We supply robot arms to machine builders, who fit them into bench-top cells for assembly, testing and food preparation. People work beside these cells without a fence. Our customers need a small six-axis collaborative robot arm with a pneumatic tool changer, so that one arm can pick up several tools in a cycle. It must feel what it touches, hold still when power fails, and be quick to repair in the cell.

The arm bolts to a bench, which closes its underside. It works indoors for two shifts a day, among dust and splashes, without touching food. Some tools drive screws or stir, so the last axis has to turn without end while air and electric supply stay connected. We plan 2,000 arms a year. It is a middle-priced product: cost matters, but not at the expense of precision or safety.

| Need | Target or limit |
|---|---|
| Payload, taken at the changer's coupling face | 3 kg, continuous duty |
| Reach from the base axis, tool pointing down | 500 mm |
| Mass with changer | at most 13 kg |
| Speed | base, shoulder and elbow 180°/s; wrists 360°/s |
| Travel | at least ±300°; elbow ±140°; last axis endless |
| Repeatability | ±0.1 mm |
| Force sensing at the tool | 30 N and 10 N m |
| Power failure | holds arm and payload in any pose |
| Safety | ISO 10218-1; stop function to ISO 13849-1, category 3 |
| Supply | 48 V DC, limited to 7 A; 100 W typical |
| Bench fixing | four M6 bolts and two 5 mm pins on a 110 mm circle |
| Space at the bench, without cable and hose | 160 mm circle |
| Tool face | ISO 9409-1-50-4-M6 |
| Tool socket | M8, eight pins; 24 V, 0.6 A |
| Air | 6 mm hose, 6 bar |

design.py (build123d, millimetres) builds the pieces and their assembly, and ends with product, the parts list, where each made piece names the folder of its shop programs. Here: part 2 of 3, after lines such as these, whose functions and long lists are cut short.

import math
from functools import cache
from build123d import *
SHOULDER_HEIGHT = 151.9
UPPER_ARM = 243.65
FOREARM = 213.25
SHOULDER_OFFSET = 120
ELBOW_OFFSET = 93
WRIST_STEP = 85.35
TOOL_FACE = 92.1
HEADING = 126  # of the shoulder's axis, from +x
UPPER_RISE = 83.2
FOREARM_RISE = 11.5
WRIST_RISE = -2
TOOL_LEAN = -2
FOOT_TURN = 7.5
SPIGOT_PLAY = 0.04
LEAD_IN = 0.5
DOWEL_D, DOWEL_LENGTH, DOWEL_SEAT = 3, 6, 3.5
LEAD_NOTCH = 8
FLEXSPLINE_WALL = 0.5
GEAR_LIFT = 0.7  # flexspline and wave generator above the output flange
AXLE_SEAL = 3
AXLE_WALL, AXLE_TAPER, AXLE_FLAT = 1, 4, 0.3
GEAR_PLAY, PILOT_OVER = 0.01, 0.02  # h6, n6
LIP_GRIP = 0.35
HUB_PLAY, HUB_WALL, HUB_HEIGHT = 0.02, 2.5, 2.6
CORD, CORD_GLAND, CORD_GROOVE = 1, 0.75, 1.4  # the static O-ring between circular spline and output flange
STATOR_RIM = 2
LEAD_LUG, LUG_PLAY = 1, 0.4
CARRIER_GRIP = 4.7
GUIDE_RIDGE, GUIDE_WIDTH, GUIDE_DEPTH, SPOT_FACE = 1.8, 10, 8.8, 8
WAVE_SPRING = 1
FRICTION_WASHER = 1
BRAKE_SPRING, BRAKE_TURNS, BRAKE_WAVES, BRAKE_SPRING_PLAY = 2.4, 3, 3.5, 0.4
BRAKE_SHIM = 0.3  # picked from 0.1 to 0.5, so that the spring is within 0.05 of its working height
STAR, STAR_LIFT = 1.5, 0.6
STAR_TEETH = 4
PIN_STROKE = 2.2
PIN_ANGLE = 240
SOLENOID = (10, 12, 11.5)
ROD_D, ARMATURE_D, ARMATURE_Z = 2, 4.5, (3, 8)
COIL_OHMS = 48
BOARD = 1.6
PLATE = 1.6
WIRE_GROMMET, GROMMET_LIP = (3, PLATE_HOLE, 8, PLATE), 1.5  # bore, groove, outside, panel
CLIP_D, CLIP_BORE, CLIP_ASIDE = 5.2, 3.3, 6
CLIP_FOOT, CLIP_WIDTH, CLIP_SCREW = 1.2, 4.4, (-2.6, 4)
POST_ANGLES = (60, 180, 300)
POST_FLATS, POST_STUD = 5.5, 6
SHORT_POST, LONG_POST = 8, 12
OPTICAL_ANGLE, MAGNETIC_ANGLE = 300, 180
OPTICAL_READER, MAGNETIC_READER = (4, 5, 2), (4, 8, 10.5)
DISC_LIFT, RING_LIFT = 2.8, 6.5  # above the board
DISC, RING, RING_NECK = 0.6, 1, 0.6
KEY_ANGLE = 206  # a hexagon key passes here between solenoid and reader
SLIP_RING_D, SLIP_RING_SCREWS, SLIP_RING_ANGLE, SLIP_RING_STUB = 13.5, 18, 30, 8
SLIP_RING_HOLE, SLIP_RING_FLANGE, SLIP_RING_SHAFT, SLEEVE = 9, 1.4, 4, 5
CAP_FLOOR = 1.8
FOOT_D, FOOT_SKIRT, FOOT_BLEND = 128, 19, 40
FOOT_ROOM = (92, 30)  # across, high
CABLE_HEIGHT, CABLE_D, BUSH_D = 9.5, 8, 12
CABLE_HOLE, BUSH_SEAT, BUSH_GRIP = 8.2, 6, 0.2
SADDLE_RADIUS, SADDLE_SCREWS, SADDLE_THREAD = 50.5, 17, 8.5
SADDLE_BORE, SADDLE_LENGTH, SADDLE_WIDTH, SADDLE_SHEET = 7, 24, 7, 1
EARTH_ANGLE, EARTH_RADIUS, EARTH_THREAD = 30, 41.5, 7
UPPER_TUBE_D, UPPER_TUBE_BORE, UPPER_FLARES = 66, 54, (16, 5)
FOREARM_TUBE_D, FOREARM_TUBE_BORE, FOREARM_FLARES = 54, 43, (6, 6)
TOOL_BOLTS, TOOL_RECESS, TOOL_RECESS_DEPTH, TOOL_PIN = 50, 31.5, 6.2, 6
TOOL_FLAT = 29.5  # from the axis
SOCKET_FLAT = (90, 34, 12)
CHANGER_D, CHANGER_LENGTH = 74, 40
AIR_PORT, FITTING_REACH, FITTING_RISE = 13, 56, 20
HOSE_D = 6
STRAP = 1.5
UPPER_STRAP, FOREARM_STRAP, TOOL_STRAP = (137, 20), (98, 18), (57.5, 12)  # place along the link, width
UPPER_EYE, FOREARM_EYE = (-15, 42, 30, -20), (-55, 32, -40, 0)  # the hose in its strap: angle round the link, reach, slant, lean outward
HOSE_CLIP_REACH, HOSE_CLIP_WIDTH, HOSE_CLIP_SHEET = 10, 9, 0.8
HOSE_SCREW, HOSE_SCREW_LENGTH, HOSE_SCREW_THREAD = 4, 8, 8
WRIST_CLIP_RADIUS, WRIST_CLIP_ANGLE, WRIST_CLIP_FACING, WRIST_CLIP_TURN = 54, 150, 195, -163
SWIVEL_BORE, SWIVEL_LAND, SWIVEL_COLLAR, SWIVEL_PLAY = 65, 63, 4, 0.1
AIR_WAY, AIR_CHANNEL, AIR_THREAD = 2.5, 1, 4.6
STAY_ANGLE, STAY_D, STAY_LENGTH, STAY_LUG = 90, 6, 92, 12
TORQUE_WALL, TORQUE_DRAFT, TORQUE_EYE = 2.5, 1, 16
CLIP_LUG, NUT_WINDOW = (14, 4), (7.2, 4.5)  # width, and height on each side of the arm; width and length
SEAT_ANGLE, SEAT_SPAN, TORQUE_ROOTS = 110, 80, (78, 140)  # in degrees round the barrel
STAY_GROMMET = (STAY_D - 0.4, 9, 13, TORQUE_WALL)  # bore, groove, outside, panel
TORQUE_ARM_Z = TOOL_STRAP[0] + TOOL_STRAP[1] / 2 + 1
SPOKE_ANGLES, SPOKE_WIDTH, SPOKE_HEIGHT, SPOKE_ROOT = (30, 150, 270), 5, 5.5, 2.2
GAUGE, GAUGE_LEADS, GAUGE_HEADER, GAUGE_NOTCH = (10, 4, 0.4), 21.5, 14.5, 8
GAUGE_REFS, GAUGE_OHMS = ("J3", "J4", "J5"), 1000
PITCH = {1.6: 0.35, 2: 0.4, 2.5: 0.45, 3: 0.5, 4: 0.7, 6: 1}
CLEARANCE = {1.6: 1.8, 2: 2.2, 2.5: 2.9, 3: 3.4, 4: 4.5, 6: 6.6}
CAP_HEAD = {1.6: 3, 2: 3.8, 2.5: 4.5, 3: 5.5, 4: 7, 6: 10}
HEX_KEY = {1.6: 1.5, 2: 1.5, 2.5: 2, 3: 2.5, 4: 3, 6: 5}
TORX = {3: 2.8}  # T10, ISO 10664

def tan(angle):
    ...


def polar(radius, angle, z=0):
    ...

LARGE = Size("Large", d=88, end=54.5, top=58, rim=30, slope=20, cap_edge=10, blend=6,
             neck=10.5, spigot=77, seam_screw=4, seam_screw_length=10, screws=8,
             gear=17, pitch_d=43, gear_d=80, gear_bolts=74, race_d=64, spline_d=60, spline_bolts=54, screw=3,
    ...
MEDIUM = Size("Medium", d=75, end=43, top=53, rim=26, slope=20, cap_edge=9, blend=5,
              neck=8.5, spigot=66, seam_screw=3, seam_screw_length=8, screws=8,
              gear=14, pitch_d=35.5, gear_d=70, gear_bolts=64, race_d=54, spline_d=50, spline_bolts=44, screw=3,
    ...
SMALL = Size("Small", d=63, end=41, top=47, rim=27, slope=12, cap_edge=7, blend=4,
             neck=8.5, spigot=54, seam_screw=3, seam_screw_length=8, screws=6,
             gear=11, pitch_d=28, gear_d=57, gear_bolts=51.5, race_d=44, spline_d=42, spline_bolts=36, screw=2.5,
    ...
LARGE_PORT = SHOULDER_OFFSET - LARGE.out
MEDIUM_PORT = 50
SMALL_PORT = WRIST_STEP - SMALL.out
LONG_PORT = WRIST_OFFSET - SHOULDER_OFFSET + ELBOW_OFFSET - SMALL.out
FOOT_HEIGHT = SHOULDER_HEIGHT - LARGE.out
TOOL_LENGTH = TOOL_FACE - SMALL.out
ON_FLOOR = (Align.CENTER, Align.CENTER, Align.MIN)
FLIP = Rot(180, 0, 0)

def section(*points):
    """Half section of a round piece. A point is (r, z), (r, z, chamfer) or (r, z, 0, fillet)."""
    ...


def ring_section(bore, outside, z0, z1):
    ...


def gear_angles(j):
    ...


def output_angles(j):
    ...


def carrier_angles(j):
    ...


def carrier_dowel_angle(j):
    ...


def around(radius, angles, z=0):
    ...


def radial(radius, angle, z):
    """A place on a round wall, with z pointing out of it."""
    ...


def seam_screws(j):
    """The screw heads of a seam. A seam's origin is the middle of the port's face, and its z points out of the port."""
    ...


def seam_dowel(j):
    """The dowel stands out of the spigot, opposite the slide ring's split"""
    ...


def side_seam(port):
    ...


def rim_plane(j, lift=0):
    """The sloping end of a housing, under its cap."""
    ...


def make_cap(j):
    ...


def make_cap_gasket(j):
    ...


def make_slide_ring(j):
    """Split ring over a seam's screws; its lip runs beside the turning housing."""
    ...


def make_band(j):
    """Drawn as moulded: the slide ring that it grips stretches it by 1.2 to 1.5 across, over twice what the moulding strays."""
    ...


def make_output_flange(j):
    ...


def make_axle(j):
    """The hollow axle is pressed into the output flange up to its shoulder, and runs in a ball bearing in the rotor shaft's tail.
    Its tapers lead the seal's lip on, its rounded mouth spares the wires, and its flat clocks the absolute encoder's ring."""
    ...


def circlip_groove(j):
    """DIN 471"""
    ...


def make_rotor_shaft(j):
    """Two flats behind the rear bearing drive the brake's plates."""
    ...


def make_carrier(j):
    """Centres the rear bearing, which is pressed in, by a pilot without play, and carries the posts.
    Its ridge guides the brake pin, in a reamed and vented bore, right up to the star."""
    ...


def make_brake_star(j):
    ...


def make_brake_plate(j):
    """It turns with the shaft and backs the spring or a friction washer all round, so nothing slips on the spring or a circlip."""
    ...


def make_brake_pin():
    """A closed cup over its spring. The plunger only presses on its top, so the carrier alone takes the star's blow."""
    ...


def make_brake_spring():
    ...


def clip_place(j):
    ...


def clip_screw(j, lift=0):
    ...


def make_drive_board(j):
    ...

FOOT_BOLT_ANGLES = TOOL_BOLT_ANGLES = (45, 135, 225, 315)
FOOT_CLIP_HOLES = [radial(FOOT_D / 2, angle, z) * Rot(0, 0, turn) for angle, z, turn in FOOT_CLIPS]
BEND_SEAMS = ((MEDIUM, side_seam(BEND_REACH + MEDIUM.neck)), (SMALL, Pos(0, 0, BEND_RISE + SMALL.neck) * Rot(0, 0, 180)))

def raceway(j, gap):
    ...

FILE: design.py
def make_outer_race(j):
    bore, outside, top = j.race_d / 2 + 0.03, (j.gear_d - GEAR_PLAY) / 2, j.race_z + j.race_t
    with BuildPart() as race:
        revolve(section((outside, top), (outside, j.race_z + 1), (j.race_seal_d / 2, j.race_z + 1), (j.race_seal_d / 2, j.race_seal_top),
                        (bore, j.race_seal_top), *raceway(j, 0.03), (bore, top)), Axis.Z)
        with Locations(*around(j.gear_bolts / 2, gear_angles(j), top)):
            Hole(CLEARANCE[j.screw] / 2)
    return race.part


def make_inner_race(j):
    """The unit's own lip seal runs on this ring's hardened, ground step."""
    bore, step, top = j.pitch_d / 2 + 0.6, j.race_seal_top + 0.2, j.race_z + j.race_t - 0.5
    with BuildPart() as race:
        revolve(section((bore, top), (bore, j.race_z), (j.spline_d / 2, j.race_z), (j.spline_d / 2, step), (j.race_d / 2, step),
                        *raceway(j, 0), (j.race_d / 2, top)), Axis.Z)
        with Locations(*around(j.spline_bolts / 2, output_angles(j), j.race_z)):
            Hole(j.screw / 2, 7.5)
    return race.part


def make_flexspline(j):
    outside, low, top = j.pitch_d / 2 - 0.05, j.spline_z + GEAR_LIFT, j.gear_z
    inside, brim, edge = outside - FLEXSPLINE_WALL, j.race_d / 2 + 0.5, (j.gear_d - GEAR_PLAY) / 2
    with BuildPart() as hat:
        revolve(section((inside, low), (outside, low), (outside, top - 1), (brim, top - 1), (brim, top - j.brim_t), (edge, top - j.brim_t),
                        (edge, top, LEAD_IN), (brim, top), (brim, top - 1 + FLEXSPLINE_WALL), (inside, top - 1 + FLEXSPLINE_WALL)), Axis.Z)
        with Locations(*around(j.gear_bolts / 2, gear_angles(j), top)):
            Hole(CLEARANCE[j.screw] / 2)
    return hat.part


def make_circular_spline(j):
    bore, outside = j.pitch_d / 2 + 0.05, (j.spline_d - GEAR_PLAY) / 2
    with BuildPart() as spline:
        revolve(section((bore, j.spline_z), (outside, j.spline_z, LEAD_IN), (outside, j.race_z), (bore, j.race_z)), Axis.Z)
        groove = j.cord_bore + CORD
        revolve(ring_section(groove - CORD_GROOVE, groove + CORD_GROOVE, j.spline_z, j.spline_z + CORD_GLAND), Axis.Z, mode=Mode.SUBTRACT)
        with Locations(*around(j.spline_bolts / 2, output_angles(j), j.race_z)):
            Hole(CLEARANCE[j.screw] / 2)
    return spline.part


def make_wave_generator(j):
    cam, hub, low = j.pitch_d / 2 - FLEXSPLINE_WALL - 0.1, j.nose / 2 + 2.5, j.spline_z + GEAR_LIFT
    with BuildPart() as generator:
        revolve(section((j.nose / 2, low), (cam, low), (cam, j.race_z), (hub, j.race_z), (hub, j.hub_top), (j.nose / 2, j.hub_top, 0.2)), Axis.Z)
    return generator.part


# Bought: frameless motor

def stator_slots(j):
    inside, outside = j.stator_bore / 2 + 1, j.stator_d / 2 - STATOR_RIM - 0.3
    with BuildSketch(Plane.XY.offset(j.stack_z)) as slots:
        with PolarLocations((inside + outside) / 2, j.slots):
            Rectangle(outside - inside, 3.6)
    return slots.sketch


def make_stator(j):
    with BuildPart() as stator:
        revolve(ring_section(j.stator_bore, j.stator_d, j.stack_z, j.stack_top), Axis.Z)
        extrude(stator_slots(j), j.stack, mode=Mode.SUBTRACT)
    return stator.part


def make_winding(j):
    with BuildPart() as winding:
        extrude(stator_slots(j), j.stack)
        for z in (j.stack_z - j.winding, j.stack_top):
            revolve(ring_section(j.stator_bore + 1, j.stator_d - 2 * STATOR_RIM, z, z + j.winding), Axis.Z)
        ends = winding.edges().group_by(Axis.Z)
        fillet(ends[0] + ends[-1], 1)
        # The potted lug that the leads leave by enters the housing's notch and clocks the stator
        with Locations((j.stator_d / 2 + LEAD_LUG, 0, j.stack_top + LUG_PLAY)):
            Box(LEAD_LUG + STATOR_RIM + 2, LEAD_NOTCH - LUG_PLAY, j.winding - LUG_PLAY, align=(Align.MAX, Align.CENTER, Align.MIN))
    return winding.part


def make_rotor(j):
    with BuildPart() as rotor:
        revolve(section((j.rotor_bore / 2, j.stack_z, LEAD_IN), (j.stator_bore / 2 - 0.5, j.stack_z),
                        (j.stator_bore / 2 - 0.5, j.stack_top), (j.rotor_bore / 2, j.stack_top)), Axis.Z)
    return rotor.part


# Bought: small parts

def make_ring(bore, outside, height):
    with BuildPart() as ring:
        revolve(ring_section(bore, outside, 0, height), Axis.Z)
    return ring.part


def make_o_ring(bore):
    with BuildPart() as ring:
        Torus((bore + CORD) / 2, CORD / 2)
    return ring.part


def preload_spring(j):
    """Bore, outside, waves, sheet and newtons. The preload outweighs the wave generator's thrust."""
    return j.bearing_d - 4.4, j.bearing_d - 0.8, *j.preload


def make_preload_spring(j):
    """Its waves are drawn 0.1 into each of the faces that they press on."""
    bore, outside, waves, sheet, _ = preload_spring(j)
    middle = (WAVE_SPRING - sheet) / 2
    edges = [Edge.make_spline([polar(d / 2, a, middle + polar(middle + 0.1, waves * a).X) for a in range(0, 360, 10)], periodic=True) for d in (bore, outside)]
    with BuildPart() as spring:
        extrude(Face.make_surface_from_curves(*edges), sheet, dir=(0, 0, 1))
    return spring.part


def brake_wave_spring(j):
    """Bore, outside, strip, free height and newtons. It is squeezed by 1.4 to 1.9, so 0.1 of wear takes 5 to 7% of its force."""
    return j.shaft + BRAKE_SPRING_PLAY, j.washer_d - BRAKE_SPRING_PLAY, *j.brake_spring


def make_brake_wave_spring(j):
    """Flat wire, coiled crest to crest. Its end turns are drawn 0.1 into the plates that they press on."""
    bore, outside, strip, *_ = brake_wave_spring(j)
    halves, rise, steps = round(2 * BRAKE_WAVES), (BRAKE_SPRING + 0.2) / BRAKE_TURNS, 4
    crests = [k // halves * rise + k % 2 * (rise - strip - 0.02) - 0.09 for k in range(BRAKE_TURNS * halves - 1)]
    heights = [(a + b) / 2 + polar((a - b) / 2, 180 * k / steps).X for a, b in zip(crests, crests[1:]) for k in range(steps)] + crests[-1:]
    edges = [Edge.make_spline([polar(d / 2, 360 * k / halves / steps, z) for k, z in enumerate(heights)], parameters=list(range(len(heights))))
             for d in (bore, outside)]
    with BuildPart() as spring:
        extrude(Face.make_surface_from_curves(*edges), strip, dir=(0, 0, 1))
    return spring.part


def make_bearing_ring(bore, outside, width, outer):
    middle, split_r = width / 2, (bore + 0.32 * (outside - bore)) / 2
    seat, race = (outside / 2, split_r + 0.05) if outer else (bore / 2, split_r)
    edge = 0.3 if bore > 10 else 0.15
    with BuildPart() as ring:
        revolve(section((seat, 0, edge), (race, 0), (race, middle - 1.5), (race + 0.6, middle), (race, middle + 1.5),
                        (race, width), (seat, width, edge)), Axis.Z)
    return ring.part


def make_lip_seal(bore, outside, height):
    lip, case = bore / 2, outside / 2
    with BuildPart() as seal:
        revolve(section((case, 0), (case, height), (lip + 0.4, height), (lip, 1), (lip, 0.4), (lip + 0.6, 0.4),
                        (lip + 0.9, height - 0.8), (case - 0.7, height - 0.8), (case - 0.7, 0)), Axis.Z)
    return seal.part


def make_circlip(j):
    bore = circlip_groove(j) / 2
    with BuildPart() as clip:
        with BuildSketch():
            with Locations((-0.4, 0)):
                Circle(bore + 1.9)
            with Locations(*around(bore + 1.8, (-20, 20))):
                Circle(1.7)
                Circle(0.85, mode=Mode.SUBTRACT)
            Circle(bore, mode=Mode.SUBTRACT)
            with Locations((bore, 0)):
                Rectangle(8, 3.3, mode=Mode.SUBTRACT)
        extrude(amount=j.circlip)
    return clip.part


def make_solenoid():
    with BuildPart() as solenoid:
        Box(*SOLENOID, align=ON_FLOOR)
        fillet(solenoid.edges().filter_by(Axis.Z), 1.5)
        Hole(ROD_D / 2 + 0.05)
        revolve(ring_section(0, ARMATURE_D + 0.1, ARMATURE_Z[0], ARMATURE_Z[1] + PIN_STROKE), Axis.Z, mode=Mode.SUBTRACT)
    return solenoid.part


def make_plunger(j):
    """Its rounded lower end presses on the brake pin; its upper end is the push release, which the wrist joints don't have."""
    low, top = GUIDE_RIDGE - SHORT_POST - BOARD, SOLENOID[2] + (-PIN_STROKE if j is SMALL else 2)
    rod, armature, (pole, back) = ROD_D / 2, ARMATURE_D / 2, ARMATURE_Z
    with BuildPart() as plunger:
        revolve(section((0, low), (rod, low, 0, 0.5), (rod, pole), (armature, pole), (armature, back), (rod, back), (rod, top, 0.3), (0, top)), Axis.Z)
    return plunger.part


def encoder_hubs(j):
    """Shaft, underside and thickness of the track, and height of the set screw."""
    return {"encoder disc": (j.nose, 0, DISC, DISC + 1.2), "encoder ring": (j.journal, HUB_HEIGHT, RING, HUB_HEIGHT - 1.2)}


def make_encoder_hub(j, name):
    """The ring's hub has a neck, which stops on the inner ring of the axle's bearing."""
    shaft, track, thick, screw_z = encoder_hubs(j)[name]
    with BuildPart() as hub:
        revolve(ring_section(shaft + HUB_PLAY, shaft + 2 * HUB_WALL, 0, HUB_HEIGHT + thick), Axis.Z)
        revolve(ring_section(shaft + HUB_WALL, 2 * j.disc_r, track, track + thick), Axis.Z)
        if name == "encoder ring":
            revolve(ring_section(shaft + HUB_PLAY, shaft + 2 * RING_NECK, DISC_LIFT - RING_LIFT, 0), Axis.Z)
        with BuildSketch(Plane(radial(0, KEY_ANGLE, screw_z))):
            Circle(2 / 2)
        extrude(amount=j.disc_r, mode=Mode.SUBTRACT)
    return hub.part


def make_reader(length, width, height):
    with BuildPart() as reader:
        Box(length, width, height, align=ON_FLOOR)
        chamfer(reader.edges().filter_by(Axis.Z), 0.5)
    return reader.part


def make_slip_ring_stator():
    with BuildPart() as stator:
        with BuildSketch():
            SlotCenterToCenter(SLIP_RING_SCREWS, 6)
        extrude(amount=SLIP_RING_FLANGE)
        Cylinder(SLIP_RING_D / 2, 7, align=ON_FLOOR)
        Hole(8 / 2, 5)
        with PolarLocations(SLIP_RING_SCREWS / 2, 2):
            Hole(CLEARANCE[1.6] / 2)
    return stator.part


def make_slip_ring_rotor():
    with BuildPart() as rotor:
        revolve(section((0, -SLIP_RING_STUB), (SLIP_RING_SHAFT / 2, -SLIP_RING_STUB, 0.3), (SLIP_RING_SHAFT / 2, 0),
                        (3.96, 0), (3.96, 4.95), (0, 4.95)), Axis.Z)
    return rotor.part


def make_dowel():
    with BuildPart() as dowel:
        Cylinder(DOWEL_D / 2, DOWEL_LENGTH, align=ON_FLOOR)
        chamfer(dowel.edges().filter_by(GeomType.CIRCLE), 0.3)
    return dowel.part


def make_post(length):
    with BuildPart() as post:
        with BuildSketch():
            RegularPolygon(POST_FLATS / 2, 6, major_radius=False, rotation=30)
        extrude(amount=length)
        revolve(ring_section(0, 3, -POST_STUD, 0), Axis.Z)
        with Locations((0, 0, length)):
            Hole(3 / 2, POST_STUD)
    return post.part


def screw(d, length, head, top, key, lobed=False):
    """A screw with a hexagon or hexalobular socket, from the outline of its head, which ends at z = top."""
    with BuildPart() as part:
        revolve(section((0, -length), (d / 2, -length, 0.12 * d), *head, (0, top)), Axis.Z)
        with BuildSketch(Plane.XY.offset(top)):
            if lobed:
                Circle(key / 2)
                with PolarLocations(0.55 * key, 6):
                    Circle(0.19 * key, mode=Mode.SUBTRACT)
            else:
                RegularPolygon(key / 2, 6, major_radius=False)
        extrude(amount=-0.45 * d, mode=Mode.SUBTRACT)
    return part.part


def make_cap_screw(d, length):
    return screw(d, length, [(d / 2, 0), (CAP_HEAD[d] / 2, 0), (CAP_HEAD[d] / 2, d, 0.1 * d)], d, HEX_KEY[d])


def make_set_screw(d, length):
    return screw(d, length, [(d / 2, 0)], 0, 0.45 * d)


def make_countersunk_screw(d, length):
    return screw(d, length, [(d / 2, -0.62 * d), (1.12 * d, 0)], 0, HEX_KEY[d] - 0.5)


def make_button_screw(d, length):
    rim, top = 0.95 * d, 0.55 * d
    return screw(d, length, [(d / 2, 0), (rim, 0), (rim, 0.15 * top), (0.85 * rim, 0.58 * top), (0.44 * rim, top)], top, TORX[d], lobed=True)


def make_nut(d, flats, height):
    with BuildPart() as nut:
        with BuildSketch():
            RegularPolygon(flats / 2, 6, major_radius=False)
        extrude(amount=height)
        Hole(d / 2)
    return nut.part


def make_cable_bush():
    """It seals the cable's entry, and is drawn as moulded: a little into the foot and the jacket."""
    bore, body = CABLE_D / 2 - BUSH_GRIP, BUSH_D / 2 + BUSH_GRIP
    with BuildPart() as bush:
        revolve(section((bore, 0.5 - BUSH_SEAT), (body, 0.5 - BUSH_SEAT, LEAD_IN), (body, 0), (BUSH_D / 2 + 2, 0),
                        (BUSH_D / 2 + 2, 3, 0, 1.5), (bore, 3)), Axis.Z)
    return bush.part


def make_cable_saddle():
    """It squeezes the jacket by about a tenth into the foot's groove, and earths the screen, which is folded back under it"""
    with BuildPart() as saddle:
        with BuildSketch(Plane.XZ):
            Circle(SADDLE_BORE / 2 + SADDLE_SHEET)
            Rectangle(SADDLE_LENGTH, 2 * SADDLE_SHEET)
            Circle(SADDLE_BORE / 2, mode=Mode.SUBTRACT)
        extrude(amount=SADDLE_WIDTH / 2, both=True)
        split(bisect_by=Plane.XY)
        with PolarLocations(SADDLE_SCREWS / 2, 2):
            Hole(CLEARANCE[3] / 2)
    return saddle.part


def make_grommet(inside, hole, outside, panel):
    bore, groove, rim, lip = inside / 2, hole / 2, outside / 2, GROMMET_LIP
    with BuildPart() as grommet:
        revolve(section((bore, -lip, 0.3), (rim, -lip, 0.3), (rim, 0), (groove, 0), (groove, panel),
                        (rim, panel), (rim, panel + lip, 0.3), (bore, panel + lip, 0.3)), Axis.Z)
    return grommet.part


def make_wire_clip():
    """Its foot is bolted to a board, and its heel lies against the board's edge at x = 0. The loop latches shut round the wires."""
    x, y = CLIP_SCREW
    with BuildPart() as clip:
        with BuildSketch(Plane.XY.offset(-BOARD)):
            Rectangle(CLIP_FOOT, y + CLIP_WIDTH / 2, align=(Align.MIN, Align.MIN))
            with Locations((CLIP_D / 2, 0)):
                Circle(CLIP_D / 2)
                Circle(CLIP_BORE / 2, mode=Mode.SUBTRACT)
        extrude(amount=BOARD + CLIP_FOOT)
        with BuildSketch():
            with Locations(CLIP_SCREW):
                Rectangle(-x, CLIP_WIDTH, align=(Align.MIN, Align.CENTER))
                Circle(CLIP_WIDTH / 2)
                Circle(CLEARANCE[2] / 2, mode=Mode.SUBTRACT)
        extrude(amount=CLIP_FOOT)
    return clip.part


def make_strain_gauge():
    """Four gauges under a cover film: a pair along the spoke reads its bending up and down, a pair across it its bending sideways"""
    with BuildPart() as gauge:
        Box(*GAUGE, align=ON_FLOOR)
        fillet(gauge.edges().filter_by(Axis.Z), 0.5)
    return gauge.part


def make_tool_socket():
    """IEC 61076-2-104, M8 with eight pins"""
    with BuildPart() as socket:
        revolve(section((0, -6), (4, -6, 0.3), (4, 0), (5, 0), (5, 2, 0.3), (4, 2), (4, 9, 0.4), (2.9, 9), (2.9, 3), (0, 3)), Axis.Z)
        with Locations((0, 0, 3), *around(1.8, range(0, 357, 51), 3)):
            Cylinder(0.3, 4.5, align=ON_FLOOR)
    return socket.part


# Bought: tool changer and its air line

CHANGER_GRIP = 11
SENSOR_PLACE = radial(CHANGER_D / 2 - 2, -145, -25)


def swivel_section(play=0):
    """The ring covers the changer's whole length, and a land in its bore locates it."""
    bore, land, r, low = SWIVEL_BORE / 2 - play, SWIVEL_LAND / 2 - play, CHANGER_D / 2, -CHANGER_LENGTH
    upper, lower = play - SWIVEL_COLLAR, low + SWIVEL_COLLAR - play
    return section((bore, 0), (r, 0, 1), (r, low, 1), (bore, low), (bore, lower), (land, lower), (land, upper), (bore, upper))

def make_tool_changer():
    """It turns inside its swivel ring. A channel under the ring takes the air at any angle, and a bore leads it to the lock's piston."""
    r, low, pilot = SWIVEL_BORE / 2, -CHANGER_LENGTH, (TOOL_RECESS - SPIGOT_PLAY) / 2
    with BuildPart() as changer:
        revolve(section((0, 5), (pilot, 5, LEAD_IN), (pilot, 0), (r, 0), (r, low), (11, low), (11, low - 11, 2),
                        (3, low - 11), (3, low - 15, 1), (0, low - 15)), Axis.Z)
        with Locations(*around(10.5, range(0, 360, 60), low - 5.5)):
            Sphere(3)  # locking balls
        with Locations((0, TOOL_BOLTS / 2)):
            Cylinder(TOOL_PIN / 2 - 0.01, 5, align=ON_FLOOR)
        with Locations(*[p * FLIP for p in around(TOOL_BOLTS / 2, TOOL_BOLT_ANGLES, low)]):
            CounterBoreHole(CLEARANCE[6] / 2, 5.5, CHANGER_LENGTH - CHANGER_GRIP)
        # The ring's seat and the air's way
        revolve(swivel_section(SWIVEL_PLAY), Axis.Z, mode=Mode.SUBTRACT)
        revolve(ring_section(SWIVEL_LAND - AIR_CHANNEL, CHANGER_D, -AIR_PORT - AIR_WAY, -AIR_PORT + AIR_WAY), Axis.Z, mode=Mode.SUBTRACT)
        with Locations(radial(r, 0, -AIR_PORT)):
            Hole(AIR_WAY / 2, r)
    return changer.part


def make_swivel_ring():
    """The changer's standing shell, with the air port, the lanyard eye and the seat of the sensor that reads the piston's ring magnet."""
    with BuildPart() as ring:
        revolve(swivel_section(), Axis.Z)  # its bearings and two rotary seals are inside the unit
        with Locations(Pos(-CHANGER_D / 2 - 1, 0, -2) * Rot(90, 0, 0)):
            Torus(4, 1.2)  # lanyard eye
        # The stay's lug
        with BuildSketch(Plane.XY.offset(-AIR_PORT)):
            with PolarLocations(FITTING_REACH / 2, 1, STAY_ANGLE):
                SlotCenterToCenter(FITTING_REACH, STAY_LUG)
            Circle(CHANGER_D / 2 - 1, mode=Mode.SUBTRACT)
            with PolarLocations(FITTING_REACH, 1, STAY_ANGLE):
                Circle(STAY_D / 2, mode=Mode.SUBTRACT)
        extrude(amount=STAY_LUG / 2, both=True)
        with Locations(radial(CHANGER_D / 2, 0, -AIR_PORT)):
            CounterBoreHole(AIR_WAY / 2, 5 / 2, AIR_THREAD, CHANGER_D / 4)
        with Locations(SENSOR_PLACE):
            add(make_changer_sensor(), mode=Mode.SUBTRACT)
    return ring.part


def make_swivel_stay():
    """It stands as far out as the hose, so the tool socket passes inside both"""
    with BuildPart() as stay:
        Cylinder(STAY_D / 2, STAY_LENGTH, align=ON_FLOOR)
        chamfer(stay.edges().filter_by(GeomType.CIRCLE), LEAD_IN)
    return stay.part


def make_changer_sensor():
    with BuildPart() as sensor:
        with BuildSketch():
            SlotOverall(24, 10, rotation=90)
        extrude(amount=5)
        fillet(sensor.edges().group_by(Axis.Z)[-1], 1.5)
    return sensor.part


def make_air_fitting():
    """Push-in elbow: its stud lies along x and its mouth looks up."""
    reach = FITTING_REACH - CHANGER_D / 2
    with BuildPart() as fitting:
        with BuildSketch(Plane.YZ):
            RegularPolygon(5, 6, major_radius=False)
        extrude(amount=8)
        for start, length, d in ((-4, 4, 5), (8, reach - 8, 8)):
            with BuildSketch(Plane.YZ.offset(start)):
                Circle(d / 2)
            extrude(amount=length)
        mouth = section((0, -5), (4.5, -5, 1), (4.5, 7), (5.5, 8), (5.5, FITTING_RISE - 3), (4, FITTING_RISE - 3), (4, FITTING_RISE - 1.5),
                        (5.5, FITTING_RISE - 1.5), (5.5, FITTING_RISE), (HOSE_D / 2, FITTING_RISE), (HOSE_D / 2, 8), (1.25, 8), (1.25, -2), (0, -2))
        revolve(Pos(reach, 0) * mouth, Axis((reach, 0, 0), (0, 0, 1)))
        with BuildSketch(Plane.YZ.offset(-4)):
            Circle(1.1)
        extrude(amount=reach + 4, mode=Mode.SUBTRACT)
    return fitting.part


def hose_eye(reach, slant=0, lean=0):
    """Where the hose passes a strap, with z along the hose."""
    return Pos(reach, 0) * Rot(slant, 0, 0) * Rot(0, lean, 0)


def make_strap(d, width, reach, *turns):
    """Hook-and-loop tape round a link of diameter d and round the hose, reach away along x."""
    with BuildPart() as strap:
        with BuildSketch(Plane(hose_eye(reach, *turns))):
            Rectangle(reach / 2, 2 * STRAP, align=(Align.MAX, Align.CENTER))
            Circle(HOSE_D / 2 + STRAP)
            Circle(HOSE_D / 2, mode=Mode.SUBTRACT)
        extrude(amount=width / 2, both=True)
        Cylinder(d / 2 + STRAP, width)
        Cylinder(2 * reach, width, mode=Mode.INTERSECT)
        Hole(d / 2)
    return strap.part


def make_hose_clip():
    """DIN 3016, form D: the screw stands on z, and the hose lies along y"""
    r, tail = HOSE_D / 2 + HOSE_CLIP_SHEET, HOSE_CLIP_WIDTH / 2
    with BuildPart() as clip:
        with BuildSketch(Plane.XZ):
            Rectangle(HOSE_CLIP_REACH, 2 * HOSE_CLIP_SHEET, align=(Align.MIN, Align.MIN))
            with Locations((HOSE_CLIP_REACH, r)):
                Circle(r)
                Circle(HOSE_D / 2, mode=Mode.SUBTRACT)
        extrude(amount=tail, both=True)
        Cylinder(tail, 2 * HOSE_CLIP_SHEET, align=ON_FLOOR)
        Hole(CLEARANCE[HOSE_SCREW] / 2)
    return clip.part


def over_torque_arm(lift):
    """The outline that a tape takes round the barrel of wrist 3 and the torque arm's seat."""
    r, back, half = SMALL.r + lift, SMALL.r + TORQUE_WALL - 0.1 + lift, SEAT_SPAN / 2
    leaves = half + math.degrees(math.acos(r / back))
    ends, corners = [[polar(radius, SEAT_ANGLE + side * angle) for side in (-1, 1)] for radius, angle in ((r, leaves), (back, half))]
    with BuildSketch() as outline:
        with BuildLine():
            ThreePointArc(ends[0], polar(-r, SEAT_ANGLE), ends[1])
            ThreePointArc(corners[0], polar(back, SEAT_ANGLE), corners[1])
            for end, corner in zip(ends, corners):
                Line(end, corner)
        make_face()
    return outline.sketch


def make_tool_strap(d, width, reach):
    """Rubber-backed tape that holds the hose and the torque arm to the housing of wrist 3. It is gathered under the side port."""
    inside, outside = over_torque_arm(0), over_torque_arm(STRAP)
    with BuildPart() as strap:
        add(make_strap(d, width, reach))
        extrude(outside, width / 2, both=True)
        extrude(inside, width / 2, both=True, mode=Mode.SUBTRACT)
        with Locations(radial(0, HEADING + 90, TOOL_FACE - TOOL_STRAP[0])):
            Cylinder(SMALL.r + SMALL.blend, d, align=ON_FLOOR, mode=Mode.SUBTRACT)
    return strap.part


# Torque arm

STAY = polar(FITTING_REACH, STAY_ANGLE)
WRIST_CLIP = Pos(polar(WRIST_CLIP_RADIUS, WRIST_CLIP_ANGLE)) * Rot(0, 0, WRIST_CLIP_FACING)
WRIST_CLIP_HOLE = WRIST_CLIP * radial(0, 0, TORQUE_ARM_Z + TORQUE_WALL / 2)


def torque_arm_moulding():
    r, back, low = SMALL.r, SMALL.r + TORQUE_WALL, TOOL_STRAP[0] - TOOL_STRAP[1] / 2
    lean = (TORQUE_ARM_Z - low) * tan(TORQUE_DRAFT)
    seat = section((r + lean, low), (back - lean, low), (back, TORQUE_ARM_Z), (r, TORQUE_ARM_Z))
    with BuildPart() as arm:
        revolve(Rot(0, 0, SEAT_ANGLE - SEAT_SPAN / 2) * seat, Axis.Z, SEAT_SPAN)
        # Draft on the seat's ends
        for side in (-1, 1):
            split(bisect_by=Plane((0, 0, TORQUE_ARM_Z), z_dir=polar(1, SEAT_ANGLE + side * (SEAT_SPAN / 2 - 90), tan(TORQUE_DRAFT))))
        with BuildSketch(Plane.XY.offset(TORQUE_ARM_Z)):
            lug_ends = [(WRIST_CLIP * Pos(-TORQUE_EYE / 2, side * CLIP_LUG[0] / 2)).position for side in (-1, 1)]
            Polygon(polar(r, TORQUE_ROOTS[0]), STAY, *lug_ends, polar(r, TORQUE_ROOTS[1]), align=None)
            offset(amount=TORQUE_EYE / 2)
            Circle(r, mode=Mode.SUBTRACT)
            with Locations(STAY):
                Circle(STAY_GROMMET[1] / 2, mode=Mode.SUBTRACT)
            with Locations(WRIST_CLIP * Pos(-TORQUE_WALL, 0)):
                RectangleRounded(NUT_WINDOW[1], NUT_WINDOW[0], 0.2, align=(Align.MAX, Align.CENTER), mode=Mode.SUBTRACT)
        extrude(amount=TORQUE_WALL)
        # The lug for the hose clip
        for z, side in ((TORQUE_ARM_Z, -1), (TORQUE_ARM_Z + TORQUE_WALL, 1)):
            with BuildSketch(Plane(WRIST_CLIP * Pos(-TORQUE_WALL / 2, 0, z))):
                Rectangle(TORQUE_WALL, CLIP_LUG[0])
            extrude(amount=side * CLIP_LUG[1], taper=TORQUE_DRAFT)
    return arm.part


def make_torque_arm():
    """It carries the end of the hose's wrist loop, and keeps the swivel ring from turning with the tool:
    the seals' drag of 0.8 N m is 14 N at its eye, whose grommet takes the run-out."""
    with BuildPart() as arm:
        add(torque_arm_moulding())
        with Locations(WRIST_CLIP_HOLE):
            Hole(CLEARANCE[HOSE_SCREW] / 2, TORQUE_WALL + 1)
    return arm.part


# Where the joints stand

UP = Vector(0, 0, 1)
SIDE = polar(1, HEADING)


def ahead(rise):
    return SIDE.cross(UP).rotate(Axis((0, 0, 0), SIDE), -rise)


def frame(origin, z, x):
    return Location(Plane(origin, x_dir=x - z * x.dot(z), z_dir=z))


def at(place, *point):
    return (place * Pos(*point)).position


def way(place, *direction):
    return at(place, *direction) - place.position


BASE_CENTRE = UP * SHOULDER_HEIGHT
SHOULDER_CENTRE = BASE_CENTRE + SIDE * SHOULDER_OFFSET
ELBOW_CENTRE = SHOULDER_CENTRE + ahead(UPPER_RISE) * UPPER_ARM
BEND_CENTRE = ELBOW_CENTRE - SIDE * ELBOW_OFFSET
WRIST_1_CENTRE = BEND_CENTRE + ahead(FOREARM_RISE) * FOREARM
WRIST_2_CENTRE = WRIST_1_CENTRE + SIDE * (LONG_PORT + SMALL.out)
WRIST_3_CENTRE = WRIST_2_CENTRE + ahead(WRIST_RISE) * WRIST_STEP
TOOL_AXIS = ahead(WRIST_RISE + 90).rotate(Axis((0, 0, 0), ahead(WRIST_RISE)), -TOOL_LEAN)

J1 = frame(BASE_CENTRE, UP, SIDE)
J2 = frame(SHOULDER_CENTRE, SIDE, ahead(UPPER_RISE))
J3 = frame(ELBOW_CENTRE, SIDE, -ahead(UPPER_RISE))
J4 = frame(WRIST_1_CENTRE, -SIDE, -ahead(FOREARM_RISE))
J5 = frame(WRIST_2_CENTRE, -ahead(WRIST_RISE), -SIDE)
J6 = frame(WRIST_3_CENTRE, TOOL_AXIS, -ahead(WRIST_RISE))
FOOT = Rot(0, 0, FOOT_TURN)
BEND = frame(BEND_CENTRE, ahead(FOREARM_RISE), SIDE)
TOOL = frame(WRIST_3_CENTRE - TOOL_AXIS * TOOL_FACE, TOOL_AXIS, Vector(1, 0, 0))
BUSH = FOOT * radial(FOOT_D / 2, -90, CABLE_HEIGHT)
EARTH = FOOT * Pos(polar(EARTH_RADIUS, EARTH_ANGLE, FOOT_ROOM[1])) * FLIP
TOOL_SOCKET = TOOL * radial(TOOL_FLAT, *SOCKET_FLAT[:2])
SPOKES = [TOOL * Rot(0, 0, angle) for angle in SPOKE_ANGLES]
SLIP_RING = J6 * Pos(0, 0, SMALL.plate_z + PLATE) * Rot(0, 0, SLIP_RING_ANGLE)

# The ten seams from the foot to the tool: size, place, link
SEAMS = [(LARGE, FOOT * Pos(0, 0, FOOT_HEIGHT), "foot"),
         (LARGE, J1 * side_seam(LARGE_PORT), "shoulder link"),
         (LARGE, J2 * side_seam(LARGE_PORT), "upper arm"),
         (MEDIUM, J3 * side_seam(MEDIUM_PORT), "upper arm"),
         (MEDIUM, BEND * BEND_SEAMS[0][1], "forearm"),
         (SMALL, BEND * BEND_SEAMS[1][1], "forearm"),
         (SMALL, J4 * side_seam(SMALL_PORT), "forearm"),
         (SMALL, J5 * side_seam(LONG_PORT), "first wrist link"),
         (SMALL, J6 * side_seam(SMALL_PORT), "second wrist link"),
         (SMALL, TOOL * Pos(0, 0, TOOL_LENGTH), "tool end")]


class Drive:
    """One of the six joints: where its housing stands, on which link, and in which seam its output flange sits."""

    def __init__(self, name, size, place, housing, link, seam):
        self.name, self.size, self.place, self.housing, self.link, self.seam = name, size, place, housing, link, seam
        self.output = SEAMS[seam][1] * Pos(0, 0, size.out)
        self.output_link = SEAMS[seam][2]
        self.axis = way(place, 0, 0, 1)


DRIVES = [Drive("base", LARGE, J1, "Large housing-1", "shoulder link", 0),
          Drive("shoulder", LARGE, J2, "Large housing-2", "upper arm", 1),
          Drive("elbow", MEDIUM, J3, "Medium housing-1", "upper arm", 4),
          Drive("wrist 1", SMALL, J4, "Small housing-1", "forearm", 7),
          Drive("wrist 2", SMALL, J5, "Long small housing-1", "first wrist link", 8),
          Drive("wrist 3", SMALL, J6, "Small housing-2", "second wrist link", 9)]

# The three straps: place, the link's diameter, width, and the hose's eye
STRAPS = [(frame(SHOULDER_CENTRE + ahead(UPPER_RISE) * UPPER_STRAP[0], ahead(UPPER_RISE), polar(1, UPPER_EYE[0])),
           UPPER_TUBE_D, UPPER_STRAP[1], *UPPER_EYE[1:]),
          (frame(BEND_CENTRE + ahead(FOREARM_RISE) * FOREARM_STRAP[0], ahead(FOREARM_RISE), UP) * Rot(0, 0, FOREARM_EYE[0]),
           FOREARM_TUBE_D, FOREARM_STRAP[1], *FOREARM_EYE[1:]),
          (TOOL * Pos(0, 0, TOOL_STRAP[0]), SMALL.d, TOOL_STRAP[1], FITTING_REACH)]
HOSE_CLIPS = [*[FOOT * place for place in FOOT_CLIP_HOLES], TOOL * WRIST_CLIP_HOLE * Rot(0, 0, WRIST_CLIP_TURN)]


@cache
def kit(j):
    """The pieces of one joint: name, what carries it, its shape and its places in the joint."""
    n, here, lift = j.name, [Location()], lambda *heights: [Pos(0, 0, z) for z in heights]
    rotor_bearing = j.shaft, j.bearing_d, j.bearing_t
    on_board = lambda radius, angle: [Rot(0, 0, angle) * Pos(radius, 0, j.board_top)]
    from_below = lambda d, angles, z: [p * FLIP for p in around(d / 2, angles, z)]

    def in_hub(name, above, flat=0):
        shaft, *_, screw_z = encoder_hubs(j)[name]
        return [radial(shaft / 2 - flat + 2, KEY_ANGLE, j.board_top + above + screw_z)]

    return {
        f"{n} cap": ("housing", make_cap(j), here),
        f"{n} cap gasket": ("housing", make_cap_gasket(j), [Location(rim_plane(j))]),
        f"{n} carrier": ("housing", make_carrier(j), here),
        f"{n} drive board": ("housing", make_drive_board(j), lift(j.board_z)),
        f"{n} stator": ("housing", make_stator(j), here),
        f"{n} winding": ("housing", make_winding(j), here),
        f"{n} flexspline": ("housing", make_flexspline(j), here),
        f"{n} crossed roller outer": ("housing", make_outer_race(j), here),
        f"{n} bearing outer": ("housing", make_bearing_ring(*rotor_bearing, True), lift(j.front_bearing_z, j.rear_bearing_z)),
        f"{n} preload spring": ("housing", make_preload_spring(j), lift(j.spring_z)),
        f"{n} shaft seal": ("housing", make_lip_seal(j.shaft, j.seal_d, j.seal_t - 0.2), lift(j.gear_z - j.seal_t)),
        f"{n} gear screw": ("housing", make_cap_screw(j.screw, j.gear_screw_length), from_below(j.gear_bolts, gear_angles(j), j.race_z + 1)),
        f"{n} carrier screw": ("housing", make_cap_screw(j.screw, 10), around(j.post_r, carrier_angles(j), j.seat_z + CARRIER_GRIP)),
        "Long post": ("housing", make_post(LONG_POST), around(j.post_r, POST_ANGLES, j.board_top)),
        "Short post": ("housing", make_post(SHORT_POST), [p for z in (j.carrier_top, j.plate_z + PLATE) for p in around(j.post_r, POST_ANGLES, z)]),
        "Cap screw": ("housing", make_button_screw(3, 6), around(j.post_r, POST_ANGLES, j.post_top + CAP_FLOOR)),
        "Wire clip": ("housing", make_wire_clip(), [clip_place(j)]),
        "Clip screw": ("housing", make_cap_screw(2, 6), [clip_screw(j, CLIP_FOOT)]),
        "Clip nut": ("housing", make_nut(2, 4, 1.6), [clip_screw(j, -BOARD) * FLIP]),
        "Carrier dowel": ("housing", make_dowel(), around(j.post_r, [carrier_dowel_angle(j)], j.seat_z - DOWEL_SEAT)),
        f"{n} race seal": ("housing", make_lip_seal(j.spline_d - 2 * LIP_GRIP, j.race_seal_d, j.race_seal_t), [Pos(0, 0, j.race_seal_top) * FLIP]),
        f"{j.brake} solenoid": ("housing", make_solenoid(), on_board(j.pin_r, PIN_ANGLE)),
        "Motor encoder reader": ("housing", make_reader(*OPTICAL_READER), on_board(j.optical_r, OPTICAL_ANGLE)),
        "Output encoder reader": ("housing", make_reader(*MAGNETIC_READER), on_board(j.magnetic_r, MAGNETIC_ANGLE)),
        f"{n} output flange": ("output", make_output_flange(j), here),
        f"{n} output seal": ("output", make_o_ring(j.cord_bore), lift(j.spline_z + CORD_GLAND / 2)),
        f"{n} axle": ("axle", make_axle(j), [Rot(0, 0, KEY_ANGLE)]),
        f"{n} axle bearing inner": ("axle", make_bearing_ring(*j.axle_bearing, False), lift(j.tail_bearing_z)),
        f"{n} axle bearing outer": ("rotor", make_bearing_ring(*j.axle_bearing, True), lift(j.tail_bearing_z)),
        f"{n} circular spline": ("output", make_circular_spline(j), here),
        f"{n} crossed roller inner": ("output", make_inner_race(j), here),
        f"{n} output screw": ("output", make_cap_screw(j.screw, j.output_screw_length), from_below(j.spline_bolts, output_angles(j), j.axle_z)),
        f"{n} encoder ring": ("axle", make_encoder_hub(j, "encoder ring"), lift(j.board_top + RING_LIFT)),
        "Ring set screw": ("axle", make_set_screw(2, 2), in_hub("encoder ring", RING_LIFT, AXLE_FLAT)),
        "Disc set screw": ("rotor", make_set_screw(2, 2), in_hub("encoder disc", DISC_LIFT)),
        f"{n} rotor shaft": ("rotor", make_rotor_shaft(j), here),
        f"{n} rotor": ("rotor", make_rotor(j), here),
        f"{n} wave generator": ("rotor", make_wave_generator(j), here),
        f"{n} bearing inner": ("rotor", make_bearing_ring(*rotor_bearing, False), lift(j.front_bearing_z, j.rear_bearing_z)),
        f"{n} axle seal": ("rotor", make_lip_seal(j.axle, j.nose, AXLE_SEAL), lift(j.spline_z + GEAR_LIFT)),
        f"{n} circlip": ("rotor", make_circlip(j), lift(j.circlip_z, j.upper_circlip_z)),
        f"{n} friction washer": ("rotor", make_ring(j.shaft + 0.1, j.washer_d, FRICTION_WASHER), lift(j.star_z - FRICTION_WASHER, j.star_z + STAR)),
        f"{n} brake star": ("star", make_brake_star(j), [Pos(0, 0, j.star_z) * Rot(0, 0, PIN_ANGLE + 180 / STAR_TEETH)]),
        f"{n} brake wave spring": ("rotor", make_brake_wave_spring(j), lift(j.brake_spring_z)),
        f"{n} brake plate": ("rotor", make_brake_plate(j), lift(*j.brake_plates)),
        f"{n} brake shim": ("rotor", make_ring(j.shaft + 0.1, j.shim_d, BRAKE_SHIM), lift(j.upper_circlip_z - BRAKE_SHIM)),
        f"{n} encoder disc": ("rotor", make_encoder_hub(j, "encoder disc"), lift(j.board_top + DISC_LIFT)),
        "Brake pin": ("brake", make_brake_pin(), around(j.pin_r, [PIN_ANGLE], j.pin_z)),
        f"{j.brake} plunger": ("plunger", make_plunger(j), on_board(j.pin_r, PIN_ANGLE)),
        "Brake spring": ("housing", make_brake_spring(), around(j.pin_r, [PIN_ANGLE], j.guide_z)),
    }


@cache
def seam_kit(j):
    return {f"{j.name} seam screw": (make_countersunk_screw(j.seam_screw, j.seam_screw_length), seam_screws(j)),
            f"{j.name} slide ring": (make_slide_ring(j), [Location()]),
            f"{j.name} band": (make_band(j), [Location()])}


def in_joints(name):
    """Every copy of a joint's piece, from the base outward."""
    for drive in DRIVES:
        if name in kit(drive.size):
            carrier, shape, places = kit(drive.size)[name]
            yield from [(drive.output if carrier == "output" else drive.place) * p * shape for p in places]


def in_seams(name):
    for j, seam, _ in SEAMS:
        if name in seam_kit(j):
            shape, places = seam_kit(j)[name]
            yield from [seam * p * shape for p in places]


def copies(drive, piece):
    """The names of that piece's copies in one joint."""
    name = piece if piece[0].isupper() else f"{drive.size.name} {piece}"
    count = len(kit(drive.size)[name][2])
    before = sum(name in kit(d.size) for d in DRIVES[:DRIVES.index(drive)])
    return [f"{name}-{before * count + k + 1}" for k in range(count)]


def one(drive, piece):
    return copies(drive, piece)[0]


def seam_copies(index, piece):
    j = SEAMS[index][0]
    count = len(seam_kit(j)[f"{j.name} {piece}"][1])
    before = sum(size is j for size, *_ in SEAMS[:index])
    return [f"{j.name} {piece}-{before * count + k + 1}" for k in range(count)]


def rear_plate(drive):
    return "Slip ring plate-1" if drive is DRIVES[-1] else one(drive, "cap").replace("cap", "rear plate")


def wire_guide(drive):
    return "Slip ring stator-1" if drive is DRIVES[-1] else f"Wire grommet-{DRIVES.index(drive) + 1}"


# The list of pieces

GREY, BLUE = "#94938f paint", "#9cc6ee plastic"
SIZES = (LARGE, MEDIUM, SMALL)
# Motor: peak N m and A, grams of stack, winding and rotor. Gear: grams of its five parts
# Joint: the mean N m that its gear bears, peak N m at 70% efficiency, degrees a second
MOTORS = {LARGE: (0.8, 7, 108, 62, 76), MEDIUM: (0.4, 3.8, 60, 41, 42), SMALL: (0.17, 3.4, 36, 22, 19)}
GEARS = {LARGE: (50, 85, 75, 200, 195), MEDIUM: (36, 42, 46, 135, 115), SMALL: (19, 29, 24, 62, 60)}
RATINGS = {LARGE: (39, 56, 180), MEDIUM: (14, 28, 180), SMALL: (8, 12, 360)}


def made(name, material, finish, **more):
    return {name: {"folder": name.lower().replace(" ", "_"), "material": material, "finish": finish, **more}}


def bought(name, sold_as, material, finish, grams, **more):
    return {name: {"bought": sold_as, "material": material, "finish": finish, "grams": grams, **more}}


def thread(male, d, start, end, pitch=None):
    return {"male": male, "d": d, "pitch": pitch or PITCH[d], "from": start, "to": end}


def post(name, length):
    return bought(name, f"male-female hexagon standoff M3 x {length} + 6, 5.5 across flats, brass", "brass", "nickel", 0.22 * length,
                  threads=[thread(True, 3, (0, 0, 0), (0, 0, -POST_STUD)), thread(False, 3, (0, 0, length), (0, 0, length - POST_STUD))])


def wave_spring(name, sold_as, shape):
    return bought(name, sold_as, "spring steel", "bright steel", round(shape.volume * 7.85e-3, 2), flexible=True)


def joint_pieces(j):
    n, (torque, amps, *motor_grams) = j.name, MOTORS[j]
    gear = f"strain wave reducer, high-torque hat unit {j.gear} with crossed roller bearing, 100 to 1"
    motor = f"frameless torque motor {j.stator_d} x {j.stack}, bore {j.rotor_bore}, wound to order for 48 V, {torque} N m at {amps} A peak"
    solenoid = f"push solenoid for board mounting, {COIL_OHMS} ohms, holds 3 N at 1.2 W, starts with 2 N over stroke {PIN_STROKE} on 48 V for 0.1 s"
    solenoid += "" if j is SMALL else ", with push pin"
    axle_bearing = f"miniature ball bearing {({8: 'MR128', 9: 679, 10: 6700})[j.journal]}ZZ, {j.journal} x {j.tail_seat} x {j.tail_t}"
    bearing = {"bought": f"BEARING {({15: 6802, 17: 6803, 20: 6804})[j.shaft]}"}  # with C3 clearance, as both rings of the rear one are tight
    tapped_race = [thread(False, j.screw, p.position, p.position + UP * 7.5) for p in around(j.spline_bolts / 2, output_angles(j), j.race_z)]
    preload = "wave spring washer {0:g} x {1:g} x {3}, {2} waves, {4} N at {5} mm".format(*preload_spring(j), WAVE_SPRING)
    bore, outside, strip, free, newtons = brake_wave_spring(j)
    brake = f"crest-to-crest wave spring {bore:g} x {outside:g} x {strip}, {BRAKE_TURNS} turns of {BRAKE_WAVES} waves, free {free}, {newtons} N at {BRAKE_SPRING} mm"
    hubs = {name: [thread(False, 2, polar(shaft / 2 + HUB_WALL, KEY_ANGLE, z), polar(shaft / 2, KEY_ANGLE, z))]
            for name, (shaft, *_, z) in encoder_hubs(j).items()}
    return {
        **wave_spring(f"{n} preload spring", preload, make_preload_spring(j)),
        **wave_spring(f"{n} brake wave spring", brake, make_brake_wave_spring(j)),
        **made(f"{n} housing", "aluminium A380", GREY),
        **made(f"{n} cap", "PP", BLUE),
        **made(f"{n} cap gasket", "foam", "black rubber"),
        **made(f"{n} band", "rubber NBR", "black rubber"),
        **made(f"{n} slide ring", "acetal (POM)", "light grey plastic", flexible=True),
        **made(f"{n} output flange", "aluminium 7075-T6", "aluminium"),
        **made(f"{n} axle", "alloy steel 42CrMo4", "bright steel"),
        **made(f"{n} rotor shaft", "alloy steel 42CrMo4", "bright steel"),
        **made(f"{n} carrier", "aluminium 6061-T6", "aluminium"),
        **made(f"{n} brake star", "spring steel", "steel"),
        **made(f"{n} brake plate", "spring steel", "steel"),
        **made(f"{n} rear plate", "aluminium 5052-H32", "aluminium"),
        **made(f"{n} drive board", "FR4", "green"),
        **bought(f"{n} stator", motor, "laminated silicon steel", "steel", motor_grams[0]),
        **bought(f"{n} winding", motor, "copper, potted", "copper", motor_grams[1]),
        **bought(f"{n} rotor", motor, "steel ring with neodymium magnets", "nickel", motor_grams[2]),
        **bought(f"{n} flexspline", gear, "alloy steel", "bright steel", GEARS[j][0]),
        **bought(f"{n} circular spline", gear, "ductile iron", "grey steel", GEARS[j][1]),
        **bought(f"{n} wave generator", gear, "alloy steel", "bright steel", GEARS[j][2]),
        **bought(f"{n} crossed roller outer", gear, "bearing steel", "grey steel", GEARS[j][3]),
        **bought(f"{n} crossed roller inner", gear, "bearing steel", "bright steel", GEARS[j][4], threads=tapped_race),
        **bought(f"{n} race seal", gear, "rubber NBR", "black rubber", 2),
        **bought(f"{n} axle bearing outer", axle_bearing, "bearing steel", "bright steel", 1.2),
        **bought(f"{n} axle bearing inner", axle_bearing, "bearing steel", "bright steel", 0.6),
        f"{n} bearing outer": bearing,
        f"{n} bearing inner": bearing,
        **bought(f"{n} shaft seal", f"rotary shaft seal {j.shaft} x {j.seal_d} x {j.seal_t}, nbr", "rubber", "black rubber", 1.5),
        **bought(f"{n} axle seal", f"rotary shaft seal {j.axle} x {j.nose} x {AXLE_SEAL}, nbr", "rubber", "black rubber", 0.6),
        **bought(f"{n} circlip", f"shaft circlip DIN 471 {j.shaft} x {j.circlip}, groove {circlip_groove(j)} x {j.circlip + 0.1:g}", "spring steel", "blackened steel", 0.8, flexible=True),
        **bought(f"{n} friction washer", f"oil-impregnated sintered bronze thrust washer {j.shaft} x {j.washer_d} x {FRICTION_WASHER}, friction 0.10 to 0.17",
                 "sintered bronze", "bronze", 1.6),
        **bought(f"{n} brake shim", f"shim ring {j.shaft} x {j.shim_d} x {BRAKE_SHIM}, steel, DIN 988", "steel", "bright steel", 0.5),
        **bought(f"{n} encoder disc", f"reflective optical encoder disc {2 * j.disc_r:g} on a hub, bore {j.nose}", "aluminium", "chrome", 2, threads=hubs["encoder disc"]),
        **bought(f"{n} encoder ring", f"absolute magnetic encoder ring {2 * j.disc_r:g} on a hub, bore {j.journal}", "steel", "blackened steel", 6, threads=hubs["encoder ring"]),
        **bought(f"{j.brake} solenoid", solenoid, "zinc steel", "zinc steel", 7),
        **bought(f"{j.brake} plunger", solenoid, "steel", "steel", 1),
        f"{n} output seal": {"bought": f"ORING {j.cord_bore}x{CORD}"},
        f"{n} gear screw": {"bought": f"ISO4762 M{j.screw}x{j.gear_screw_length}"},
        f"{n} output screw": {"bought": f"ISO4762 M{j.screw}x{j.output_screw_length}"},
        f"{n} carrier screw": {"bought": f"ISO4762 M{j.screw}x10"},
        f"{n} seam screw": {"bought": f"ISO10642 M{j.seam_screw}x{j.seam_screw_length}"},
    }

def all_pieces():
    slip_ring, changer = "capsule slip ring, 4 ways, 60 V 2 A", "pneumatic swivel tool changer, locked by a spring and opened by air, with a single-passage rotary union, robot side, ISO 9409-1-50-4-M6, 6 bar"
    return {
        **{name: entry for j in SIZES for name, entry in joint_pieces(j).items()},
        **made("Foot", "aluminium 6061-T6", "aluminium"),
        **made("Upper tube", "aluminium 6061-T6", "aluminium"),
        **made("Forearm tube", "aluminium 6061-T6", "aluminium"),
        **made("Tool flange", "aluminium 6061-T6", "aluminium"),
        **made("Sensor body", "aluminium 7075-T6", "aluminium"),
        **made("Sensor gasket", "foam", "black rubber"),
        **made("Elbow bend", "aluminium A356", GREY),
        **made("Long small housing", "aluminium A380", GREY),
        **made("Slip ring plate", "aluminium 5052-H32", "aluminium"),
        **made("Tool board", "FR4", "green"),
        **made("Torque arm", "PA6-GF30", "black plastic"),
        **made("Brake pin", "case-hardening steel 16MnCr5", "steel"),
        **made("Brake spring", "stainless steel 304", "stainless steel"),
        **post("Short post", SHORT_POST),
        **post("Long post", LONG_POST),
        **bought("Slip ring sleeve", "silicone sleeve 4 x 6.4, 5 long", "silicone", "grey rubber", 0.2),
        **bought("Motor encoder reader", "reflective optical encoder reader for board mounting, 3.3 V", "plastic", "brown plastic", 0.1),
        **bought("Output encoder reader", "absolute magnetic encoder reader for board mounting, 3.3 V, 18 bit, gap to 1.3", "plastic", "black plastic", 0.6),
        **bought("Strain gauge", f"silicon strain gauges on a polyimide carrier, two half bridges of {GAUGE_OHMS} ohms, 3.3 V, with leads", "polyimide", "brown plastic", 0.05),
        **bought("Slip ring stator", slip_ring, "plastic", "black plastic", 3),
        **bought("Slip ring rotor", slip_ring, "PBT", "gold", 2),
        **bought("Cable bush", "rubber cable entry bush, hole 12, round cord 8", "rubber", "black rubber", 1),
        **bought("Cable saddle", f"cable saddle clamp {SADDLE_BORE}, two holes for M3 at {SADDLE_SCREWS}", "steel", "zinc steel", 1.5),
        **bought("Wire clip", "latching edge cable clip for an M2 screw, bundle 2.5 to 4", "nylon", "black plastic", 0.08),
        **bought("Wire grommet", "rubber grommet for a 5 mm hole, 5 x 3, 1.6 mm panel", "rubber", "black rubber", 0.15),
        **bought("Tool socket", "M8 panel connector, 8 pins, with leads, 30 V 1.5 A", "brass", "nickel", 4,
                 threads=[thread(True, 8, (0, 0, 0), (0, 0, -6), 1)]),
        **bought("Tool changer", changer, "aluminium", "aluminium", 305),
        **bought("Swivel ring", changer, "aluminium", "aluminium", 130,
                 threads=[thread(False, 5, (CHANGER_D / 2, 0, -AIR_PORT), (CHANGER_D / 2 - AIR_THREAD, 0, -AIR_PORT), 0.8)]),
        **bought("Swivel stay", changer, "stainless steel", "stainless steel", 20),
        **bought("Stay grommet", "rubber grommet for a 9 mm hole, 9 x 5.6, 2.5 mm panel", "rubber", "black rubber", 0.5),
        **bought("Changer sensor", changer, "plastic", "black plastic", 4),
        **bought("Air fitting", "push-in elbow M5, 6 mm tube, long, swivelling, 10 bar", "brass", "nickel", 16,
                 threads=[thread(True, 5, (0, 0, 0), (-4, 0, 0), 0.8)]),
        **bought("Hose clip", f"P-clip DIN 3016 for a {HOSE_D} mm hose, band {HOSE_CLIP_WIDTH}, hole for M{HOSE_SCREW}", "stainless steel", "stainless steel", 2),
        **bought("Upper strap", "hook-and-loop cable strap, 20 wide", "fabric", "black fabric", 4, flexible=True),
        **bought("Forearm strap", "hook-and-loop cable strap, 18 wide", "fabric", "black fabric", 3, flexible=True),
        **bought("Tool strap", "hook-and-loop cinch strap, rubber-backed, 12 wide", "fabric", "black fabric", 3, flexible=True),
        "Cap screw": {"bought": "ISO7380 M3x6", "finish": "stainless steel"},  # with a T10 socket
        "Seam dowel": {"bought": f"ISO2338 {DOWEL_D}x{DOWEL_LENGTH}"},
        "Carrier dowel": {"bought": f"ISO2338 {DOWEL_D}x{DOWEL_LENGTH}"},
        "Hub dowel": {"bought": f"ISO2338 {DOWEL_D}x{DOWEL_LENGTH}"},
        "Hub screw": {"bought": "ISO4762 M3x10"},
        "Saddle screw": {"bought": "ISO4762 M3x8"},
        "Clip screw": {"bought": "ISO4762 M2x6"},
        "Clip nut": {"bought": "ISO4032 M2"},
        "Earth screw": {"bought": "ISO4762 M3x6"},
        "Ring set screw": {"bought": "ISO4026 M2x2"},
        "Disc set screw": {"bought": "ISO4026 M2x2"},
        "Slip ring screw": {"bought": "ISO4762 M1.6x3"},
        "Tool board screw": {"bought": "ISO4762 M2.5x6"},
        "Changer screw": {"bought": "ISO4762 M6x20"},
        "Hose clip screw": {"bought": f"ISO4762 M{HOSE_SCREW}x{HOSE_SCREW_LENGTH}"},
        "Hose clip nut": {"bought": f"ISO4032 M{HOSE_SCREW}"},
    }


# Links, joins and joints

def all_bodies():
    bodies = {"foot": ["Foot-1", *numbered("Hose clip", 2), *numbered("Hose clip screw", 2)], "shoulder link": [], "upper arm": ["Upper tube-1", "Upper strap-1"],
              "forearm": ["Elbow bend-1", "Forearm tube-1", "Forearm strap-1"], "first wrist link": [],
              "second wrist link": [*numbered("Slip ring screw", 2), "Tool strap-1", "Torque arm-1", "Stay grommet-1", "Swivel stay-1", "Swivel ring-1",
                                    "Changer sensor-1", "Air fitting-1", "Hose clip-3", "Hose clip screw-3", "Hose clip nut-1"],
              "tool end": ["Tool flange-1", "Sensor body-1", "Sensor gasket-1", "Hub dowel-1", *numbered("Hub screw", 6), *numbered("Strain gauge", 3),
                           "Tool board-1", *numbered("Tool board screw", 3), "Tool socket-1", "Slip ring rotor-1",
                           "Slip ring sleeve-1", "Tool changer-1", *numbered("Changer screw", 4)]}
    for d in DRIVES:
        bodies[d.link] += [d.housing, rear_plate(d), wire_guide(d)]
        body = {"housing": d.link, "output": d.output_link, "axle": d.output_link,
                "rotor": f"{d.name} rotor", "star": f"{d.name} brake star", "brake": f"{d.name} brake pin", "plunger": f"{d.name} plunger"}
        for name, (carrier, *_) in kit(d.size).items():
            bodies.setdefault(body[carrier], []).extend(copies(d, name))
    for index, (*_, link) in enumerate(SEAMS):
        bodies[link] += [SEAM_DOWELS[index], *[name for piece in ("seam screw", "slide ring", "band") for name in seam_copies(index, piece)]]
    return bodies


def numbered(name, count):
    return [f"{name}-{k + 1}" for k in range(count)]


SEAM_DOWELS = numbered("Seam dowel", len(SEAMS))
TUBE_SEAMS = {"Upper tube-1": (2, 3), "Forearm tube-1": (5, 6)}


def all_joins():
    # Screws, set screws and posts go in with medium thread locker, and the flexspline's brim on flange sealant; neither is listed as a join
    joins = [["Cable bush-1", "Foot-1", "press"],
             ["Changer sensor-1", "Swivel ring-1", "press"],
             ["Slip ring sleeve-1", "Slip ring rotor-1", "press"], ["Slip ring sleeve-1", one(DRIVES[-1], "axle"), "press"],
             # The straps close by hook and loop, without a knot
             ["Upper strap-1", "Upper tube-1", "tie"], ["Forearm strap-1", "Forearm tube-1", "tie"],
             ["Tool strap-1", DRIVES[-1].housing, "tie"], ["Tool strap-1", "Torque arm-1", "tie"]]
    # A grommet is squeezed in and sits by its groove
    joins += [[wire_guide(d), rear_plate(d), "press"] for d in DRIVES[:-1]]
    joins += [["Stay grommet-1", "Torque arm-1", "press"], ["Swivel stay-1", "Stay grommet-1", "press"]]
    joins += [["Hub dowel-1", "Tool flange-1", "press"], *[[gauge, "Sensor body-1", "glue"] for gauge in numbered("Strain gauge", 3)]]
    joins += [[SEAM_DOWELS[index], tube, "press"] for tube, seams in TUBE_SEAMS.items() for index in seams]
    for d in DRIVES:
        joins += [[one(d, "stator"), d.housing, "glue"], [one(d, "shaft seal"), d.housing, "press"], [one(d, "Carrier dowel"), d.housing, "press"],
                  [copies(d, "bearing outer")[1], one(d, "carrier"), "press"], [one(d, "carrier"), d.housing, "press"],
                  [SEAM_DOWELS[d.seam], one(d, "output flange"), "press"]]
        joins += [[ring, one(d, "rotor shaft"), "press"] for ring in copies(d, "bearing inner")]
        joins += [[one(d, a), one(d, b), how] for a, b, how in (
            ("rotor", "rotor shaft", "glue"), ("wave generator", "rotor shaft", "press"),
            ("axle seal", "wave generator", "press"), ("axle", "output flange", "press"), ("axle bearing outer", "rotor shaft", "press"),
            (f"{d.size.brake} solenoid", "drive board", "solder"), ("Motor encoder reader", "drive board", "solder"),
            ("Output encoder reader", "drive board", "solder"))]
    return joins


ELBOW_BENT = UPPER_RISE - FOREARM_RISE
ELBOW_FOLD = 160  # each way from straight, before the wrist meets the shoulder; the joint itself could turn 360
RANGES = {"elbow": [-ELBOW_FOLD - ELBOW_BENT, ELBOW_FOLD - ELBOW_BENT], "wrist 3": None}


def pin_floor(d, lift=0):
    return at(d.place, *polar(d.size.pin_r, PIN_ANGLE, d.size.guide_z + lift))


def housing_moves(d):
    """At base and shoulder the output flange looks toward the foot."""
    return d.size is LARGE


def all_joints():
    axes, inner = [], []
    for d in DRIVES:
        on, moves = (d.output_link, d.link) if housing_moves(d) else (d.link, d.output_link)
        line, limits = {"at": d.place.position, "axis": d.axis}, RANGES.get(d.name, [-360, 360])
        axes.append({"name": d.name, "type": "hinge", "on": on, "moves": moves, **line, **({"range": limits} if limits else {})})
        inner.append({"name": f"{d.name} motor", "type": "hinge", "on": d.link, "moves": f"{d.name} rotor", **line})
        inner.append({"name": f"{d.name} slip clutch", "type": "hinge", "on": f"{d.name} rotor", "moves": f"{d.name} brake star", **line,
                      "holds_by": [copies(d, "friction washer")[1], one(d, "brake star")]})
        # Drawn under power, with the solenoid holding the pin down; without power the spring lifts it between the star's teeth
        inner += [{"name": f"{d.name} {name}", "type": "slide", "on": d.link, "moves": f"{d.name} {body}", "at": pin_floor(d), "axis": d.axis,
                   "range": [0, PIN_STROKE]} for name, body in (("solenoid", "plunger"), ("brake", "brake pin"))]
    return axes + inner


# Order of assembly

def put(names, direction=None, travel=40):
    names = [names] if isinstance(names, str) else names
    return {"put": names, **({} if direction is None else {"from": direction, "travel": travel})}


def group(name, *steps):
    return {"group": name, "steps": list(steps)}


def press_dowel(index):
    j, seam, _ = SEAMS[index]
    return put(SEAM_DOWELS[index], way(seam * seam_dowel(j), 0, 0, 1), 15)
